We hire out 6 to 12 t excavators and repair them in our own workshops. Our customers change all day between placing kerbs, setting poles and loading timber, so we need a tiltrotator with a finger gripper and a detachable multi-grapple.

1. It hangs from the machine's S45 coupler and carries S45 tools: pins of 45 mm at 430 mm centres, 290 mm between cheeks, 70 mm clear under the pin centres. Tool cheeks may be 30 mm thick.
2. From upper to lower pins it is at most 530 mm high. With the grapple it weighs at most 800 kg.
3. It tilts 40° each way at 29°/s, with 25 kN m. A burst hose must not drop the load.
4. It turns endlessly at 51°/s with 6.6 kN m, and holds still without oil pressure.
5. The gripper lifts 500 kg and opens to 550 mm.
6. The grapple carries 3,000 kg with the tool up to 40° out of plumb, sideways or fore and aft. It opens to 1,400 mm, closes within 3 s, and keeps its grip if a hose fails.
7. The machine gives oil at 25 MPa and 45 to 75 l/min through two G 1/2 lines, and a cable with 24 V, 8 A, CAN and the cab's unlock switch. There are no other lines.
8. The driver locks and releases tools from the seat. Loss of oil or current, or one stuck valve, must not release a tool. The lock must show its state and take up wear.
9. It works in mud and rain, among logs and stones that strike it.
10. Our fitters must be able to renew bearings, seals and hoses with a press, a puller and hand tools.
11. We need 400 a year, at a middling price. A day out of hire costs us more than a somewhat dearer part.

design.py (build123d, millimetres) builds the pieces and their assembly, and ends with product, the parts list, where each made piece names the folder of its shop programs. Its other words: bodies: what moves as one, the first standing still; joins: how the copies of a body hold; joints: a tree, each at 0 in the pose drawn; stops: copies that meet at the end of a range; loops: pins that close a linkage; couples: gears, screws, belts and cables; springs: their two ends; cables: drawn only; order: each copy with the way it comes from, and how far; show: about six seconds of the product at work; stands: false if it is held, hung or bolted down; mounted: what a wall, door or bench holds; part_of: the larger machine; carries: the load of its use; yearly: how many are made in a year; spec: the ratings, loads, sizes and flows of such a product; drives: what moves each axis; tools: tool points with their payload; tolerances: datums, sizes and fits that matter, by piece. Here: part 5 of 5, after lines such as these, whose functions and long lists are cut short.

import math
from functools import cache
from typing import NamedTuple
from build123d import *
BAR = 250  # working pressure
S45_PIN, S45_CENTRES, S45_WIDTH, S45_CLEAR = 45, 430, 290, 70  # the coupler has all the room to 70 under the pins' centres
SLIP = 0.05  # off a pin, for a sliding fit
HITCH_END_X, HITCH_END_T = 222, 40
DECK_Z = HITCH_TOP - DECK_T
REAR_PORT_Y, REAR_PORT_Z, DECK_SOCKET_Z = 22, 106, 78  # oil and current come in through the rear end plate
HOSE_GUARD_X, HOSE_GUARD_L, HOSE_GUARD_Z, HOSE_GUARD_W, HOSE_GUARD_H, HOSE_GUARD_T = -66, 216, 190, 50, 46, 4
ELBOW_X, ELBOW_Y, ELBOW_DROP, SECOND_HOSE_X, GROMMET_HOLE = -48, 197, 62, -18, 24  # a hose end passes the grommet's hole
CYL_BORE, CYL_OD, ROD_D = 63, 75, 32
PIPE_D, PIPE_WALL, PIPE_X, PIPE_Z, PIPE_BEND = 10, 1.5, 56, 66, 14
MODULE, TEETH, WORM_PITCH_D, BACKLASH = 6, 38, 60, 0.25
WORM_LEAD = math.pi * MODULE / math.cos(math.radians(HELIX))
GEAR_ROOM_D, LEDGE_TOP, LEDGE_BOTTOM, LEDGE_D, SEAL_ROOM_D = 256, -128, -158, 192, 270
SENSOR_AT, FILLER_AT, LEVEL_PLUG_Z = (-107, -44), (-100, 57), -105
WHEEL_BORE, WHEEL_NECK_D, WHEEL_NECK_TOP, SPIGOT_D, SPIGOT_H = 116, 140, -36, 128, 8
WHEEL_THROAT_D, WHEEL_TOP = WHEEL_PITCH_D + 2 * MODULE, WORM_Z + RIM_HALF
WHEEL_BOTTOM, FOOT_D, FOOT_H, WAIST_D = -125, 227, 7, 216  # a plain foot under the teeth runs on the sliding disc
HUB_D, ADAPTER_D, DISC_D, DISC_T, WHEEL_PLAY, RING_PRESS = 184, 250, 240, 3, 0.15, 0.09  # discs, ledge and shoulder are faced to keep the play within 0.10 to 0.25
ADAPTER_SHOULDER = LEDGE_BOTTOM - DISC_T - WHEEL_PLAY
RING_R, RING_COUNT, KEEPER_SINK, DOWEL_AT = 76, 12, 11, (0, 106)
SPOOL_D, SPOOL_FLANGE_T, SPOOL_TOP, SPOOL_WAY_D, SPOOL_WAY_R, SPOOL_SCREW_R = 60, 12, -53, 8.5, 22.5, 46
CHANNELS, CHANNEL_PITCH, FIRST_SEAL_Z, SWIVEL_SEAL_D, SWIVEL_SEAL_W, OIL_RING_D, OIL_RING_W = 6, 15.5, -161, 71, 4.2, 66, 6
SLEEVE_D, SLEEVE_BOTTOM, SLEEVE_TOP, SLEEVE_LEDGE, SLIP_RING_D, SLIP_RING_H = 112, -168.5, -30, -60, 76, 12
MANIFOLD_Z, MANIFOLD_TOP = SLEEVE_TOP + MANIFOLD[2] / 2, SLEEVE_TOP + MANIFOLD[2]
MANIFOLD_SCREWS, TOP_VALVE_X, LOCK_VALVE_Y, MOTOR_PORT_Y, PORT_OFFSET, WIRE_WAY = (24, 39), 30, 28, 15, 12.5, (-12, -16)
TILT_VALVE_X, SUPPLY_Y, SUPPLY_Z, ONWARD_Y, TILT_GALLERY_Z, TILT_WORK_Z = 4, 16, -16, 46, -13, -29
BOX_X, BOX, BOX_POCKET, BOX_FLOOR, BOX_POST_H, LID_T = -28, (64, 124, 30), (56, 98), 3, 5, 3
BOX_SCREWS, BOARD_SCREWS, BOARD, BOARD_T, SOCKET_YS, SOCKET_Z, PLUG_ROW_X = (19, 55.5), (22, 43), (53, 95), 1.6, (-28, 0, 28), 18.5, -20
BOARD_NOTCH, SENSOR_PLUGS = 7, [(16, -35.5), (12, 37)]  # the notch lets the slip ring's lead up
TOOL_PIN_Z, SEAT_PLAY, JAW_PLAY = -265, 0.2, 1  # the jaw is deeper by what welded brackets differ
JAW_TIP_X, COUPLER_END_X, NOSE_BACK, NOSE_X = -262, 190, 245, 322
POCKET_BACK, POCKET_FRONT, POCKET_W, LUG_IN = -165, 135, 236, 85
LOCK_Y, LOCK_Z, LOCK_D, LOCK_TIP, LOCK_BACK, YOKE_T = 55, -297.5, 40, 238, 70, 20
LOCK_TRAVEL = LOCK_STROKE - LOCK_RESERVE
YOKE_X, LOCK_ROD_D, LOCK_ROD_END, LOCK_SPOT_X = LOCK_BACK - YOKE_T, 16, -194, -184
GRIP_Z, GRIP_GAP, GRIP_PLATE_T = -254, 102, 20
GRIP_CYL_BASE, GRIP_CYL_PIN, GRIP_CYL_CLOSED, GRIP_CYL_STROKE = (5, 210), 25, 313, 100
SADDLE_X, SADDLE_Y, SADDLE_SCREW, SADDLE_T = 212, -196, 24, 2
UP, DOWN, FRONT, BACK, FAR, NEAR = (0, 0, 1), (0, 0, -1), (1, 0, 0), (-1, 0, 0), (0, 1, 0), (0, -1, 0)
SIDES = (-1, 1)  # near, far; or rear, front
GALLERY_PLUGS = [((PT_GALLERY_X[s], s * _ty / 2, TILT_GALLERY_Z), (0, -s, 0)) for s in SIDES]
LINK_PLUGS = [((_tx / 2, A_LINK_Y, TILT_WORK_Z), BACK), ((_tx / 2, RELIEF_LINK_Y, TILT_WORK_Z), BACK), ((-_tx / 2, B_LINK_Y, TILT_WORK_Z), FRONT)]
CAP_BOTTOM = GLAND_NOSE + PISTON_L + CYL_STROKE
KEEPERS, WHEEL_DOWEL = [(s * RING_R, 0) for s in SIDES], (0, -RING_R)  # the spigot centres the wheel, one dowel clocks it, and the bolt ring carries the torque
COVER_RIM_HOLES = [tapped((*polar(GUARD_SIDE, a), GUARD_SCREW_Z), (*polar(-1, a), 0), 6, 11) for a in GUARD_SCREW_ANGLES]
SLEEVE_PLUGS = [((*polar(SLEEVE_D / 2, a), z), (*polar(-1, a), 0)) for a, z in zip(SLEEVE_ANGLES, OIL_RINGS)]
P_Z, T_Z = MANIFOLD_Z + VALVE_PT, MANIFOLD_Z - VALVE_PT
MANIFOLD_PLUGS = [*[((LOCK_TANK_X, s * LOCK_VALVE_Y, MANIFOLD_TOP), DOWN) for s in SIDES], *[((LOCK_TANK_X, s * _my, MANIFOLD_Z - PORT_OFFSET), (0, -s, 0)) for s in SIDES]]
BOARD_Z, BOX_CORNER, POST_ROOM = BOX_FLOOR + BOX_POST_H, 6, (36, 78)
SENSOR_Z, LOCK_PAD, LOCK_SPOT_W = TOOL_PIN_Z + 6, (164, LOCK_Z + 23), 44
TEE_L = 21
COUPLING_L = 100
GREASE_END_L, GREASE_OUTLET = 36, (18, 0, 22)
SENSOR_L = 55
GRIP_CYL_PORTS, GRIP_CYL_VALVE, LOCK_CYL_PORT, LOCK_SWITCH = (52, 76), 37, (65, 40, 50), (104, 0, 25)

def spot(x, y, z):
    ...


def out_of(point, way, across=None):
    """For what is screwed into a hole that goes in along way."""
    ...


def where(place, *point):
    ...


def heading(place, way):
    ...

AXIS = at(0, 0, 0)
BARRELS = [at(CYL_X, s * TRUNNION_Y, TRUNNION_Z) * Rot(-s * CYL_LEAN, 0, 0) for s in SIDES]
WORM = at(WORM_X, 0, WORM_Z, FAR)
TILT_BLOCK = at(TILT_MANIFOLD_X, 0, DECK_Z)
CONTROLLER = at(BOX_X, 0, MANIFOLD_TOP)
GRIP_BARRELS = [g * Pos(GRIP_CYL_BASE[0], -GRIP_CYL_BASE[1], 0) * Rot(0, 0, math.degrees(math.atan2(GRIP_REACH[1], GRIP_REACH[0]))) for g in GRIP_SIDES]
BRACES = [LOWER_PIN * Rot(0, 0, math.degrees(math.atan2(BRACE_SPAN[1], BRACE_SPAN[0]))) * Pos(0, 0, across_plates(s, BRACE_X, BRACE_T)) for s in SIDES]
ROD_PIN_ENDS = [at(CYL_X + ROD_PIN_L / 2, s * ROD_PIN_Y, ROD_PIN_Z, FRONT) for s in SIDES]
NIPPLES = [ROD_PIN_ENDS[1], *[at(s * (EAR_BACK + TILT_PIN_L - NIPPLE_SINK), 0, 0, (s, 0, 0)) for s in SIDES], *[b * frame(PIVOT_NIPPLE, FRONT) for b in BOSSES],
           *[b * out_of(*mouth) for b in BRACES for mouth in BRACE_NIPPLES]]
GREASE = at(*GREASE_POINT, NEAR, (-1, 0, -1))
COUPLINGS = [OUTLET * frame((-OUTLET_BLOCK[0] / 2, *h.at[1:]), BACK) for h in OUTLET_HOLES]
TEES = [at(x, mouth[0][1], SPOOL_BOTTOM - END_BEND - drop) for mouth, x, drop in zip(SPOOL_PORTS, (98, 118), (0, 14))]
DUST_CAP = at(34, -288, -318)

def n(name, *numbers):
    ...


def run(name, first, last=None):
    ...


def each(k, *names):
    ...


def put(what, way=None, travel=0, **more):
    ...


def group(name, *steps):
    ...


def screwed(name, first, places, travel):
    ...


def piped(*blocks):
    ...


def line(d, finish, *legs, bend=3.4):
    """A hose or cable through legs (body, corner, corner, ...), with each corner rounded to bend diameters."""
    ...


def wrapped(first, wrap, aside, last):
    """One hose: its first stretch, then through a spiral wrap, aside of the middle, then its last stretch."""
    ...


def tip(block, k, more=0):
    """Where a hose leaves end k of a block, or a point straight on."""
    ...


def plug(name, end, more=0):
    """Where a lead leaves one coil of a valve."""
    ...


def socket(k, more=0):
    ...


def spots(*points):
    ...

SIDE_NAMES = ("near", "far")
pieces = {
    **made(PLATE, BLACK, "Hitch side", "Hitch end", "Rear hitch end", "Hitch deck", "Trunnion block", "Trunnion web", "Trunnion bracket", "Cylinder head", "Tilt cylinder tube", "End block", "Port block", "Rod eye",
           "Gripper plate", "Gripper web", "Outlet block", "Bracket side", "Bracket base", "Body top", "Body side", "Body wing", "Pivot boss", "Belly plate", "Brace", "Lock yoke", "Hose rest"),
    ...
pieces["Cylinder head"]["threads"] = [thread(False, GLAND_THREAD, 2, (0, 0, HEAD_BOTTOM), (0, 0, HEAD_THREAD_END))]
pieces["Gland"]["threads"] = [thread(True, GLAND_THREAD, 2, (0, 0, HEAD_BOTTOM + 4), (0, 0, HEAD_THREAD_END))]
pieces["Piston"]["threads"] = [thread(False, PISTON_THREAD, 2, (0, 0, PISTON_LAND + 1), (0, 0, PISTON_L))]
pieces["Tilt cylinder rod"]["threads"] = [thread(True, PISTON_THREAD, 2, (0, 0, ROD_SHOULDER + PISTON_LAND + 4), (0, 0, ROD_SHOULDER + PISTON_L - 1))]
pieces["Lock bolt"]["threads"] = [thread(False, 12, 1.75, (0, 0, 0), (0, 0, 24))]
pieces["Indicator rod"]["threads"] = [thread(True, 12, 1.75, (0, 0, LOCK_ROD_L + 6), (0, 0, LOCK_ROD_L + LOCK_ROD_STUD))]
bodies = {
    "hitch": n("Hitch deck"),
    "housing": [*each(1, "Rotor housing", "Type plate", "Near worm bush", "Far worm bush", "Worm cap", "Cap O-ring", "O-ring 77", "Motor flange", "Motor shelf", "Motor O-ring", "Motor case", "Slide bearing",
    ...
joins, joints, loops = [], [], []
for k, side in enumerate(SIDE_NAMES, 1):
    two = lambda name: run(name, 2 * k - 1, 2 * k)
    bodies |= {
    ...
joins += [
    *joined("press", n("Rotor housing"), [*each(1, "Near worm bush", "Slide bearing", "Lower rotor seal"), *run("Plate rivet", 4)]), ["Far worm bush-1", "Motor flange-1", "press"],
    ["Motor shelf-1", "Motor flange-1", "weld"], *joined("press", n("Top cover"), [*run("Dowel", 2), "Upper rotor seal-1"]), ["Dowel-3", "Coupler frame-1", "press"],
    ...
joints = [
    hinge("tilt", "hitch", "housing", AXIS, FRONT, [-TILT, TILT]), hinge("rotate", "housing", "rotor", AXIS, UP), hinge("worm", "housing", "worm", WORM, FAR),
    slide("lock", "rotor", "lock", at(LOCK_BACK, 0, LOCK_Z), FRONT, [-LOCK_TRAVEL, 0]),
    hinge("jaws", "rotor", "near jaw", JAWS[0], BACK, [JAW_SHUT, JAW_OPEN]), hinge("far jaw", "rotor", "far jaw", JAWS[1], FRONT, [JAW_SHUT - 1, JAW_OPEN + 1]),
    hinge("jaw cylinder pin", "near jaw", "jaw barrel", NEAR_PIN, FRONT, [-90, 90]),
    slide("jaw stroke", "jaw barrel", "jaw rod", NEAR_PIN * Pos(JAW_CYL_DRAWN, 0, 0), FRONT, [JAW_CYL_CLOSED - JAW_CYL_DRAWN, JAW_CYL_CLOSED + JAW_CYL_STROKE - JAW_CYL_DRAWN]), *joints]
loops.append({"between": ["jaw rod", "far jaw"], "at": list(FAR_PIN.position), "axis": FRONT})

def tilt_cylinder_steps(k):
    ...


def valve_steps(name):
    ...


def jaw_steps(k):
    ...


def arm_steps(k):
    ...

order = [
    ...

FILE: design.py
    put(n("Thrust disc", 2), NEAR, 45), put(n("Worm"), NEAR, 320, lead=WORM_LEAD, at=list(WORM.position)), put(n("Thrust disc"), NEAR, 30),
    group("worm cap", put(n("Worm cap")), put(n("Cap O-ring"), FAR, 15)), put(["@worm cap"], NEAR, 30), put(run("Cap screw", 10), NEAR, 45),
    group("motor flange", put(n("Motor flange")), put(n("Motor shelf"), (1, 0, -1), 30), put(n("Far worm bush"), NEAR, 50), put(n("O-ring 77"), NEAR, 40)),
    put(["@motor flange"], FAR, 60), put(n("Motor O-ring"), FAR, 150), put(each(1, "Motor case", "Motor shaft"), FAR, 200), put(run("Motor screw", 2), FAR, 180), *piped("motor"),
    group("adapter", put(n("Adapter plate")), put(n("Adapter O-ring"), UP, 15), put(n("Dowel", 4), UP, 20), put(n("Sliding disc"), UP, 60)),
    put(["@adapter"], DOWN, 80), put(run("Wheel screw", 2), DOWN, 75),
    group("cover", put(n("Top cover")), put(n("Upper rotor seal"), DOWN, 20), put(n("Cover O-ring"), DOWN, 15), put(run("Dowel", 2), UP, 20)), put(["@cover"], UP, 120), put(run("Cover screw", 4), UP, 40),
    put(n("Sensor"), UP, 50), put(n("Sensor nut"), UP, 30), put(n("Oil plug"), UP, 20), put(n("Oil plug", 2), FAR, 20), put(n("Type plate"), NEAR, 20), put(run("Plate rivet", 4), NEAR, 15),
    put(n("Grease point"), NEAR, 25), put(n("Dust seal"), DOWN, 15),
    group("coupler", put(n("Coupler frame")), put(n("Dowel", 3), UP, 20), put(n("Sensor", 2), BACK, 130), put(n("Sensor nut", 2), FRONT, 35),
          group("swivel", put(n("Swivel spool")),
                group("sleeve", put(n("Swivel sleeve")), put(run("Swivel seal", CHANNELS + 1), in_place="opened"), *screwed("Oilway plug", 7, [AXIS * out_of(*p) for p in SLEEVE_PLUGS], 10)),
                put(["@sleeve"], UP, 130), put(n("Swivel circlip"), UP, 40), put(each(1, "Slip ring stator", "Slip ring rotor"), UP, 40)), put(["@swivel"], UP, 50), put(run("Spool screw", 4), DOWN, 180)),
    put(["@coupler"], DOWN, 170), put(run("Ring screw", RING_COUNT), DOWN, 250), *piped("spool"), put(run("O-ring 10", 6), UP, 10),
    group("valve block", put(n("Main manifold")), *screwed("Oilway plug", 13, [AXIS * out_of(*p) for p in MANIFOLD_PLUGS], 10), *valve_steps("Valve-1"), *valve_steps("Valve-2"),
          put(n("Driving dog"), FRONT, 20), put(run("Dog screw", 2), FRONT, 60), put(each(1, "Lock valve", "Lock hold valve"), BACK, 35), *piped("main")),
    put(["@valve block"], UP, 90), put(run("Manifold screw", 4), UP, 65), *valve_steps("Rotation valve-1"),
    group("controller", put(n("Controller box")), put(n("Cable grommet"), UP, 35), put(n("Controller board"), UP, 40), put(run("Board screw", 4), UP, 40), put(run("Controller socket", 3), BACK, 10),
          put(n("Lid gasket"), UP, 10), put(n("Controller lid"), UP, 10)),
    put(["@controller"], UP, 60), put(run("Controller screw", 4), UP, 50), *[put(n(name), path=[[0, 5 * s, 0], [0, 0, 25], [0, 260 * s, 0]]) for s, name in zip(SIDES, ("Near valve guard", "Far valve guard"))],
    *screwed("Guard screw", 1, [AXIS * out_of(h.at, h.way) for h in COVER_RIM_HOLES], 20),
    group("hitch", put(n("Hitch deck")), put(n("Rear hitch end"), BACK, 20), put(n("Hitch end"), FRONT, 20), put(n("Hitch side"), NEAR, 20), put(n("Hitch side", 2), FAR, 20), put(run("S45 pin", 2), NEAR, 340),
          put(n("Trunnion web"), NEAR, 20), put(n("Trunnion web", 2), FAR, 20), put(run("Trunnion block", 2), NEAR, 20), put(run("Trunnion block", 3, 4), FAR, 20),
          put(n("Tilt bush"), BACK, 50), put(n("Tilt bush", 2), FRONT, 50), put(n("Tilt washer", 1, 4), FRONT, 10), put(n("Tilt washer", 2, 3), BACK, 10), *piped("rear plate"), put(n("Deck socket"), BACK, 20),
          put(n("Hose rest"), DOWN, 20), put(n("Hose rest screw"), UP, 30),
          group("tilt block", put(n("Tilt manifold")), *screwed("Gallery plug", 1, [TILT_BLOCK * out_of(*p) for p in GALLERY_PLUGS], 15), *screwed("Link plug", 1, [TILT_BLOCK * out_of(*p) for p in LINK_PLUGS], 15),
                put(n("Relief valve"), FAR, 35), *valve_steps("Tilt valve-1"), *piped("supply", "onward", "tilt")),
          put(["@tilt block"], DOWN, 190), put(run("Tilt manifold screw", 4), UP, 30),
          *[step for k, (name, way) in enumerate((("Near hose guard", NEAR), ("Far hose guard", FAR)), 1) for step in (
              put(n(name), way, 20), put(n("Hose grommet", k), UP, 10), put(run("Hose guard screw", 2 * k - 1, 2 * k), way, 60), put(n("Bulkhead elbow", k), DOWN, 40), put(n("Bulkhead nut", k), UP, 30))]),
    put(["@hitch"], UP, 150),
    *[step for k, way in ((1, BACK), (2, FRONT)) for step in (group(f"tilt pin {k}", put(n("Tilt pin", k)), put(n("Pin flag", k), way, 20), put(n("Grease nipple", k + 1), way, 45)),
                                                              put([f"@tilt pin {k}"], way, 130), put(n("Flag screw", k), way, 35))],
    *tilt_cylinder_steps(1), *tilt_cylinder_steps(2),
    group("grapple", jaw_steps(1), put(["@jaw 1"]),
          *[group(f"brace {k}", put(n("Brace", k)), put(run("Brace bush", 2 * k - 1, 2 * k), (-SIDES[k - 1], 0, 0), 40), put(run("Grease nipple", 2 * k + 6, 2 * k + 7), heading(BRACES[k - 1], FAR), 15)) for k in (1, 2)],
          put(["@brace 1"], FAR, 150), put(["@brace 2"], FAR, 150), put(n("Link pin"), FRONT, 360),
          group("jaw cylinder", put(each(1, "Grapple cylinder barrel", "Grapple cylinder rod")), put(n("Load-holding valve"), DOWN, 20), put(run("Holding valve screw", 4), DOWN, 90),
                put(n("Accumulator"), FAR, 20), *piped("grapple")), put(["@jaw cylinder"], UP, 250), put(n("Lever pin"), FRONT, 300),
          jaw_steps(2), put(["@jaw 2"], FAR, 200), put(n("Link pin", 2), FRONT, 360), put(run("Spring pin", 2), DOWN, 80), put(run("Spring pin", 3, 5), UP, 80),
          group("body", put(n("Body top")), put(n("Body side"), BACK, 20), put(n("Body side", 2), FRONT, 20), put(n("Body wing", 1, 3), NEAR, 30), put(n("Body wing", 2, 4), FAR, 30),
                put(n("Pivot boss", 1, 3), BACK, 40), put(n("Pivot boss", 2, 4), FRONT, 40), put(n("Pivot bush", 1, 3), BACK, 60), put(n("Pivot bush", 2, 4), FRONT, 60),
                *screwed("Grease nipple", 4, NIPPLES[3:7], 15)), put(["@body"], UP, 300),
          put(n("Pivot pin", 1, 4), BACK, 100), put(n("Pivot pin", 2, 3), FRONT, 100),
          *[step for name, travel in (("Pivot washer", 10), ("Pivot screw", 28)) for step in (
              put(n(name, 4, 6), FRONT, travel), put(n(name, 2, 8), BACK, travel),
              *[put(n(name, k), path=[[s * travel, 0, 0], [0, e * 260, 130]]) for k, s, e in ((1, 1, -1), (3, -1, -1), (5, -1, 1), (7, 1, 1))])],
          put(n("Belly plate"), DOWN, 20), put(run("Belly screw", 6), DOWN, 35), put(n("Hatch"), BACK, 20), put(run("Hatch screw", 6), BACK, 30), put(n("Hatch", 2), FRONT, 20), put(run("Hatch screw", 7, 12), FRONT, 30),
          group("bracket", put(n("Bracket base")), put(run("Bracket side", 2), UP, 20), put(run("S45 pin", 3, 4), NEAR, 340)), put(["@bracket"], UP, 20), put(run("Bracket bolt", 8), UP, 50)),
    group("lock", put(each(1, "Lock cylinder barrel", "Lock cylinder rod")), put(n("Lock yoke"), FRONT, 20), put(n("Lock screw", 2), FRONT, 45)),
    put(run("Hose tee", 2), DOWN, 110), put(["@lock"], DOWN, 80), put(n("Lock screw"), BACK, 45), put(run("Lock spring", 2), DOWN, 60),
    *[step for k in (1, 2) for step in (group(f"bolt {k}", put(n("Lock bolt", k)), put(n("Lock dowel", k), BACK, 20)), put([f"@bolt {k}"], FRONT, 280))], put(run("Indicator rod", 2), BACK, 300),
    put(["@grapple"], BACK, 300, turn={"at": spot(-S45_CENTRES / 2, 0, TOOL_PIN_Z), "axis": FAR, "angle": 15}, aside={name: [-LOCK_TRAVEL, 0, 0] for name in bodies["lock"]}),  # with the lock open
    group("gripper", put(n("Gripper web")), put(n("Gripper plate"), UP, 20), put(n("Gripper plate", 2), DOWN, 20), put(n("Gripper horn"), FRONT, 20), put(n("Gripper horn", 2), FRONT, 20),
          put(n("Cylinder guard"), NEAR, 40), put(n("Cylinder guard", 2), FAR, 40), put(run("Guard end", 2), BACK, 20), put(n("Outlet block"), UP, 20),
          *[put(each(k, "Gripper cylinder barrel", "Gripper cylinder rod"), FRONT, 480) for k in (1, 2)], put(run("Base pin", 2), DOWN, 120), put(run("Pin circlip", 3, 4), UP, 10),
          *arm_steps(1), *arm_steps(2), put(run("Quick coupling", 2), BACK, 15), *piped("outlet"), put(n("Hose saddle"), UP, 20), put(run("Saddle screw", 2), UP, 20)),
    put(["@gripper"], FRONT, 420), put(run("Gripper pin", 2), DOWN, 150), put(run("Mount pin screw", 2), NEAR, 75), put(run("Mount pin screw", 3, 4), FAR, 75), put(n("Dust cap"), NEAR, 20), put(n("Hose tag"), FRONT, 60)]

# Supplies, both from the excavator, whose safety lever cuts oil and coil current:
#   oil 25 MPa, 45 to 75 l/min: G 1/2 ports in the rear end plate -> tilt manifold -> P and T hoses -> main manifold -> swivel
#   24 V, 8 A, CAN and the cab's unlock switch: deck socket -> controller socket 2 (three poles each for 24 V and ground) -> board (5 V, 0.1 A, for microcontroller and CAN)
# Drives: tilt valve (Q1, Q2) -> its orifices -> relief valve across A and B -> hose burst valves -> both tilt cylinders; rotation valve (Q3, Q4) -> motor;
#   gripper valve (Q5, Q6) -> swivel 1, 2 -> both gripper cylinders; tool valve (Q7, Q8) -> swivel 3, 4 -> quick couplings -> load-holding valve on the grapple's cylinder
# Lock: at rest the hold valve (Q10) -> swivel 5 -> reducing valve -> pilot check keeps pressure on the cap side. It opens only if the hold valve vents that side and the lock valve (Q9) -> swivel 6
#   feeds the rod side too; both coils get their 24 V from the cab's unlock switch alone
# Coils take 1 A each, through sockets 1 and 3. Sensors: wheel teeth (socket 1); rear tool pin and the lock cylinder's switch (slip ring, through the box's floor)
HOSE, WIRE = "black rubber", "black plastic"
UNDER_DECK, ON_GUARD = DECK_Z - 0.5, GRIP_Z + GRIP_GAP / 2 + 5.5
LOOP = line(34, HOSE, ("rotor", *spots((-102, -244, -244), (-96, -248, -360), (-14, -246, -442), (50, -238, -484))))  # spiral wrap round the pair to the grapple
cables = [LOOP]
for k, (s, side) in enumerate(zip(SIDES, SIDE_NAMES)):
    barrel_name, own, elbow = f"{side} barrel", 1 + 2 * k, Vector(where(COUPLINGS[k], 0, 0, COUPLING_L - 10))
    coils = [("Rotation valve-1", -s, spots((70, s * 58, 38), (62, s * 90, 30), (30, s * 103, 26), (-40, s * 100, 27))),
             (f"Valve-{k + 1}", s, spots((58, s * 83, 34), (36, s * 97, 33), (-40, s * 100, 31))), (f"Valve-{k + 1}", -s, spots((-58, s * 83, 33)))]
    bow = line(28, HOSE, ("hitch", spot(-6, s * 210, 275)), (barrel_name, *spots((40, s * 260, 330), (-30, s * 290, 375))))  # spiral wrap; its bow is the slack for the barrel's swing
    outlet_loop = ([(62, -96, -244), (62, -153, -244), (125, -153, ON_GUARD), (SADDLE_X + 6, -153, ON_GUARD), (SADDLE_X + 6, -240, ON_GUARD), (150, -238, ON_GUARD), (115, -238, -188)],
                   [(79, -99, -244), (79, -165, -244), (134, -168, ON_GUARD), (SADDLE_X - 6, -154, ON_GUARD), (SADDLE_X - 6, -239, ON_GUARD), (145, -225, -195), (120, -210, -188)])[k]
    cables += [
        line(20, HOSE, ("hitch", tip("rear plate", k), tip("rear plate", k, 16), *spots((-110, s * 20, UNDER_DECK - 10), (30, s * SUPPLY_Y, UNDER_DECK - 10)), tip("supply", k, 12), tip("supply", k))),
        # A feeds the near cylinder's cap side and the far one's rod side, through the bulkhead elbows; B the other two
        line(11, HOSE, ("hitch", tip("tilt", 2 * k), tip("tilt", 2 * k, 10), *spots(*[(x, s * ELBOW_Y, HOSE_GUARD_Z - ELBOW_DROP) for x in (186, ELBOW_X + 80)]))),
        wrapped(line(11, HOSE, ("hitch", *spots(*[(ELBOW_X, s * ELBOW_Y, HOSE_GUARD_Z + rise) for rise in (22, 25)]))), bow, (-4, 4 * s, 2),
                line(11, HOSE, (barrel_name, tip(barrel_name, k, 3), tip(barrel_name, k)))),
        wrapped(line(11, HOSE, ("hitch", tip("tilt", 2 * k + 1), tip("tilt", 2 * k + 1, 10), *spots((158, s * 183, 125), (SECOND_HOSE_X, s * ELBOW_Y, 155), (SECOND_HOSE_X, s * ELBOW_Y, 203)))), bow, (4, -4 * s, -2),
                line(11, HOSE, (barrel_name, tip(barrel_name, 1 - k, 3), tip(barrel_name, 1 - k)))),
        bow, line(40, HOSE, ("hitch", *spots((135, s * 192, 132), (45, s * 194, 135)))),  # sleeve round both
        # pressure and tank to the main manifold; from there to the motor
        line(15, HOSE, ("hitch", tip("onward", k), tip("onward", k, 12), *spots((20, s * ONWARD_Y, UNDER_DECK - 8), (20 * k - 162, s * 51, UNDER_DECK - 8))), ("housing", tip("main", k, 56 - 22 * k), tip("main", k))),
        line(15, HOSE, ("housing", tip("main", 2 + k), tip("main", 2 + k, 10 + 16 * k), *spots(*(((110, 100, -6), (56, 173, -8)), ((132, 91, -6), (56, 203, -12)))[k]), tip("motor", k))),
        # coil leads
        *[line(3, WIRE, ("housing", plug(name, end), *corners, spot(-86, s * 62, 29 + 3 * j), socket(own, 16), socket(own))) for j, (name, end, corners) in enumerate(coils)],
        line(3, WIRE, ("hitch", plug("Tilt valve-1", s), plug("Tilt valve-1", s, 14), *spots((118, s * 72, UNDER_DECK - 2), (-110, s * 72, UNDER_DECK - 2))), ("housing", spot(-104, s * 40, 60), socket(own, 22), socket(own))),
        line(3, WIRE, ("housing", *spots((-98, s * LOCK_VALVE_Y, P_Z + 15), (-98, s * LOCK_VALVE_Y, 48 - 11.5 * k), *[(-104, 20, 48)][k:]), *[socket(3, 20)][k:], socket(3))),
        # swivel to a tee and on to the gripper's cylinder; swivel to tool outlet and lock cylinder
        line(8, HOSE, ("rotor", tip("spool", k), tip("spool", k, 7), where(TEES[k], -TEE_L - 7, 0, 0), where(TEES[k], -TEE_L, 0, 0))),
        *[line(8, HOSE, ("rotor", where(tee, 0, s * TEE_L, 0), where(tee, 0, s * (TEE_L + 12), 0), spot(x + GRIP_CYL_BASE[0], s * 100, GRIP_Z - 6)),
               (f"{side} arm barrel", where(GRIP_BARRELS[k], x, GRIP_CYL_VALVE, 0))) for tee, x in zip(TEES, GRIP_CYL_PORTS)],
        line(10, HOSE, ("rotor", tip("spool", 2 + k), tip("spool", 2 + k, 16), *spots(*outlet_loop), tip("outlet", k))),
        line(8, HOSE, ("rotor", tip("spool", 5 - k), tip("spool", 5 - k, 42), *[spot(POCKET_BACK + LOCK_CYL_PORT[0], s * y, LOCK_Z + LOCK_CYL_PORT[2]) for y in (76, LOCK_CYL_PORT[1])])),
        # quick coupling to the load-holding valve, with a bow for the barrel's travel
        wrapped(line(15, HOSE, ("rotor", *[elbow + Vector(k - 8, -4 - 2 * k, k - 6) * reach for reach in (1, 1.2)])), LOOP, (0, 8 * s, 0),
                line(15, HOSE, ("rotor", *spots(*(((102, -189, -512), (105, -113, -533)), ((79, -205, -511), (100, -143, -543)))[k])), ("jaw barrel", tip("grapple", 1 - k, 16), tip("grapple", 1 - k))))]
cables += [
    line(6, WIRE, ("hitch", *spots((12 - HITCH_END_X - HITCH_END_T, 0, DECK_SOCKET_Z), (-190, 0, DECK_SOCKET_Z))), ("housing", spot(-140, -4, 70), socket(2, 24), socket(2))),
    line(3, WIRE, ("housing", *spots((*SENSOR_AT, WHEEL_TOP + 2 + SENSOR_L), (*SENSOR_AT, -16), (-114, -48, 22)), socket(1, 18), socket(1))),
    # inside the box, from the sockets and from the slip ring to the board's plugs
    *[line(2, WIRE, ("housing", *[where(CONTROLLER, *p) for p in ((5 - BOX[0] / 2, y, SOCKET_Z), (PLUG_ROW_X, y, SOCKET_Z), (PLUG_ROW_X, y, BOARD_Z + BOARD_T))])) for y in SOCKET_YS],
    line(2, WIRE, ("housing", *[where(CONTROLLER, *p) for p in ((5 - BOX[0] / 2, SOCKET_YS[0], SOCKET_Z), (-12, SOCKET_YS[0], 25), (*SENSOR_PLUGS[1], 27), (*SENSOR_PLUGS[1], BOARD_Z + BOARD_T))])),
    line(3, WIRE, ("housing", *spots((*WIRE_WAY, SLEEVE_TOP - 6), (*WIRE_WAY, MANIFOLD_TOP + 28)), *[where(CONTROLLER, *SENSOR_PLUGS[0], z) for z in (28, BOARD_Z + BOARD_T)]), bend=3.2),
    line(4, WIRE, ("rotor", *spots((0, 2, SPOOL_TOP - 10), (0, 2, -264), (-70, 28, -266), (-120, 30, -264), (SENSOR_L - COUPLER_END_X + 14, 0, SENSOR_Z), (SENSOR_L - COUPLER_END_X, 0, SENSOR_Z)))),
    line(3, WIRE, ("rotor", *spots((0, -2, SPOOL_TOP - 10), (0, -2, LOCK_Z + LOCK_SWITCH[2]), (POCKET_BACK + LOCK_SWITCH[0], 0, LOCK_Z + LOCK_SWITCH[2])))),
    line(6, HOSE, ("housing", *[where(ROD_PIN_ENDS[0], 0, 0, GREASE_END_L + more) for more in (0, 16)], spot(-6, -188, -150), *[where(GREASE, GREASE_OUTLET[0] + more, *GREASE_OUTLET[1:]) for more in (22, 0)]), bend=6),
    line(7, "#1f47c4 plastic", ("rotor", where(COUPLINGS[0], -10, 0, 60), *spots((-36, -284, -184), (14, -288, -240), (34, -288, -295)), list(DUST_CAP.position)))]  # the dust cap's strap

product = {
    "name": "Hydraulic tiltrotator with finger gripper and multi-grapple",
    "yearly": 400,
    "part_of": "excavator", "stands": False, "mounted": run("S45 pin", 2),
    "pieces": pieces, "bodies": bodies, "joins": joins, "joints": joints, "loops": loops,
    "couples": [{"follows": "worm", "drive": "rotate", "ratio": -TEETH, "between": ["Worm-1", "Worm wheel-1"]}],
    "stops": [{"joint": "lock", "at": -LOCK_TRAVEL, "between": each(1, "Lock cylinder rod", "Lock cylinder barrel")}, {"joint": "lock", "at": 0, "between": ["Lock bolt-1", "S45 pin-4"]}],
    "springs": [{"copy": f"Lock spring-{k}", "from": ["rotor", spot(POCKET_BACK, s * LOCK_Y, LOCK_Z)], "to": ["lock", spot(YOKE_X, s * LOCK_Y, LOCK_Z)]} for k, s in enumerate(SIDES, 1)],
    "drives": [
        {"joint": "tilt", "by": each(1, "Tilt cylinder tube", "Piston"), "rated": 25000, "peak": 31000, "speed": 29, "brake": True},
        {"joint": "rotate", "by": each(1, "Motor case", "Motor shaft"), "rated": 6600, "peak": 7200, "speed": 51, "brake": True},  # the worm brakes itself
        {"joint": "lock", "by": each(1, "Lock cylinder barrel", "Lock cylinder rod"), "rated": 9600, "peak": 10900, "speed": 60},  # opening; reduced oil and springs shut it with 7 kN
        *[{"joint": f"{side} finger", "by": each(k, "Gripper cylinder barrel", "Gripper cylinder rod"), "rated": 3400, "peak": 3900, "speed": 60} for k, side in enumerate(SIDE_NAMES, 1)],
        # with the jaws near shut; wide open the lever gives half of it
        {"joint": "jaws", "by": each(1, "Grapple cylinder barrel", "Grapple cylinder rod"), "rated": 11000, "peak": 11500, "speed": 35, "brake": True}],
    "tools": [{"on": "Belly plate-1", "at": spot(0, 0, -1050), "payload_kg": 3000}, {"on": "Gripper plate-1", "at": spot(570, 0, GRIP_Z), "payload_kg": 500}],
    "carries": [{"on": run("Tip blade", 2), "newtons": 30000}],
    "tolerances": {  # the chain that sets the wheel's axial play, and the dowel's holes to the spigot
        "Rotor housing": {"datums": [[0, (LEDGE_D + DISC_D) / 4, LEDGE_BOTTOM], [0, LEDGE_D / 2, (LEDGE_BOTTOM + LEDGE_TOP) / 2]], "features": [{"at": [0, (LEDGE_D + DISC_D) / 4, LEDGE_TOP], "place": 0.04}]},
        "Sliding disc": {"datums": [[0, (LEDGE_D + DISC_D) / 4, 0]], "features": [{"at": [0, (LEDGE_D + DISC_D) / 4, DISC_T], "place": 0.025}]},
        "Adapter plate": {"datums": [[0, RING_R, WHEEL_BOTTOM], [0, SPIGOT_D / 2 - SLIP, WHEEL_BOTTOM + SPIGOT_H / 2]],
                          "features": [{"at": [0, (LEDGE_D + DISC_D) / 4, ADAPTER_SHOULDER], "place": 0.025}, {"at": [*WHEEL_DOWEL, WHEEL_BOTTOM - 8], "size": "H7", "position": 0.05}]},
        "Worm wheel": {"datums": [[0, RING_R, WHEEL_BOTTOM], [0, SPIGOT_D / 2, WHEEL_BOTTOM + SPIGOT_H / 2]], "features": [{"at": [*WHEEL_DOWEL, WHEEL_BOTTOM + 8], "size": "H7", "position": 0.05}]}},
    "cables": cables,
    "order": order,
    "show": [{"move": {"jaws": 50}, "seconds": 1}, {"move": {"tilt": 30, "rotate": 90}, "seconds": 1.3}, {"move": {"jaws": -8}, "seconds": 1},
             {"move": {"tilt": -30, "rotate": 270, "near finger": 60, "far finger": 60}, "seconds": 1.7}, {"move": {"tilt": 0, "rotate": 360, "jaws": 0, "near finger": 0, "far finger": 0}, "seconds": 1.3}],
    "spec": {"grams": 650000,
             "volts": 24, "mates": [["Rear hitch end-1", "G1/2"]],
             "loads": [{"in": "Tilt cylinder tube-1", "bar": BAR}],
             "flows": [{"of": "hydraulic oil", "bar": BAR, "in": start, "out": end, "bore": clear} for start, end, clear in (
                 *[(tip("supply", k, -1), tip("onward", k, -1), 9) for k in (0, 1)],
                 *[(tip(f"{side} barrel", k, -1), where(b, (ROD_D + CYL_BORE) / 4, 0, z), 4) for side, b in zip(SIDE_NAMES, BARRELS) for k, z in enumerate((CAP_BOTTOM - 5, PIPE_Z))])]},
}
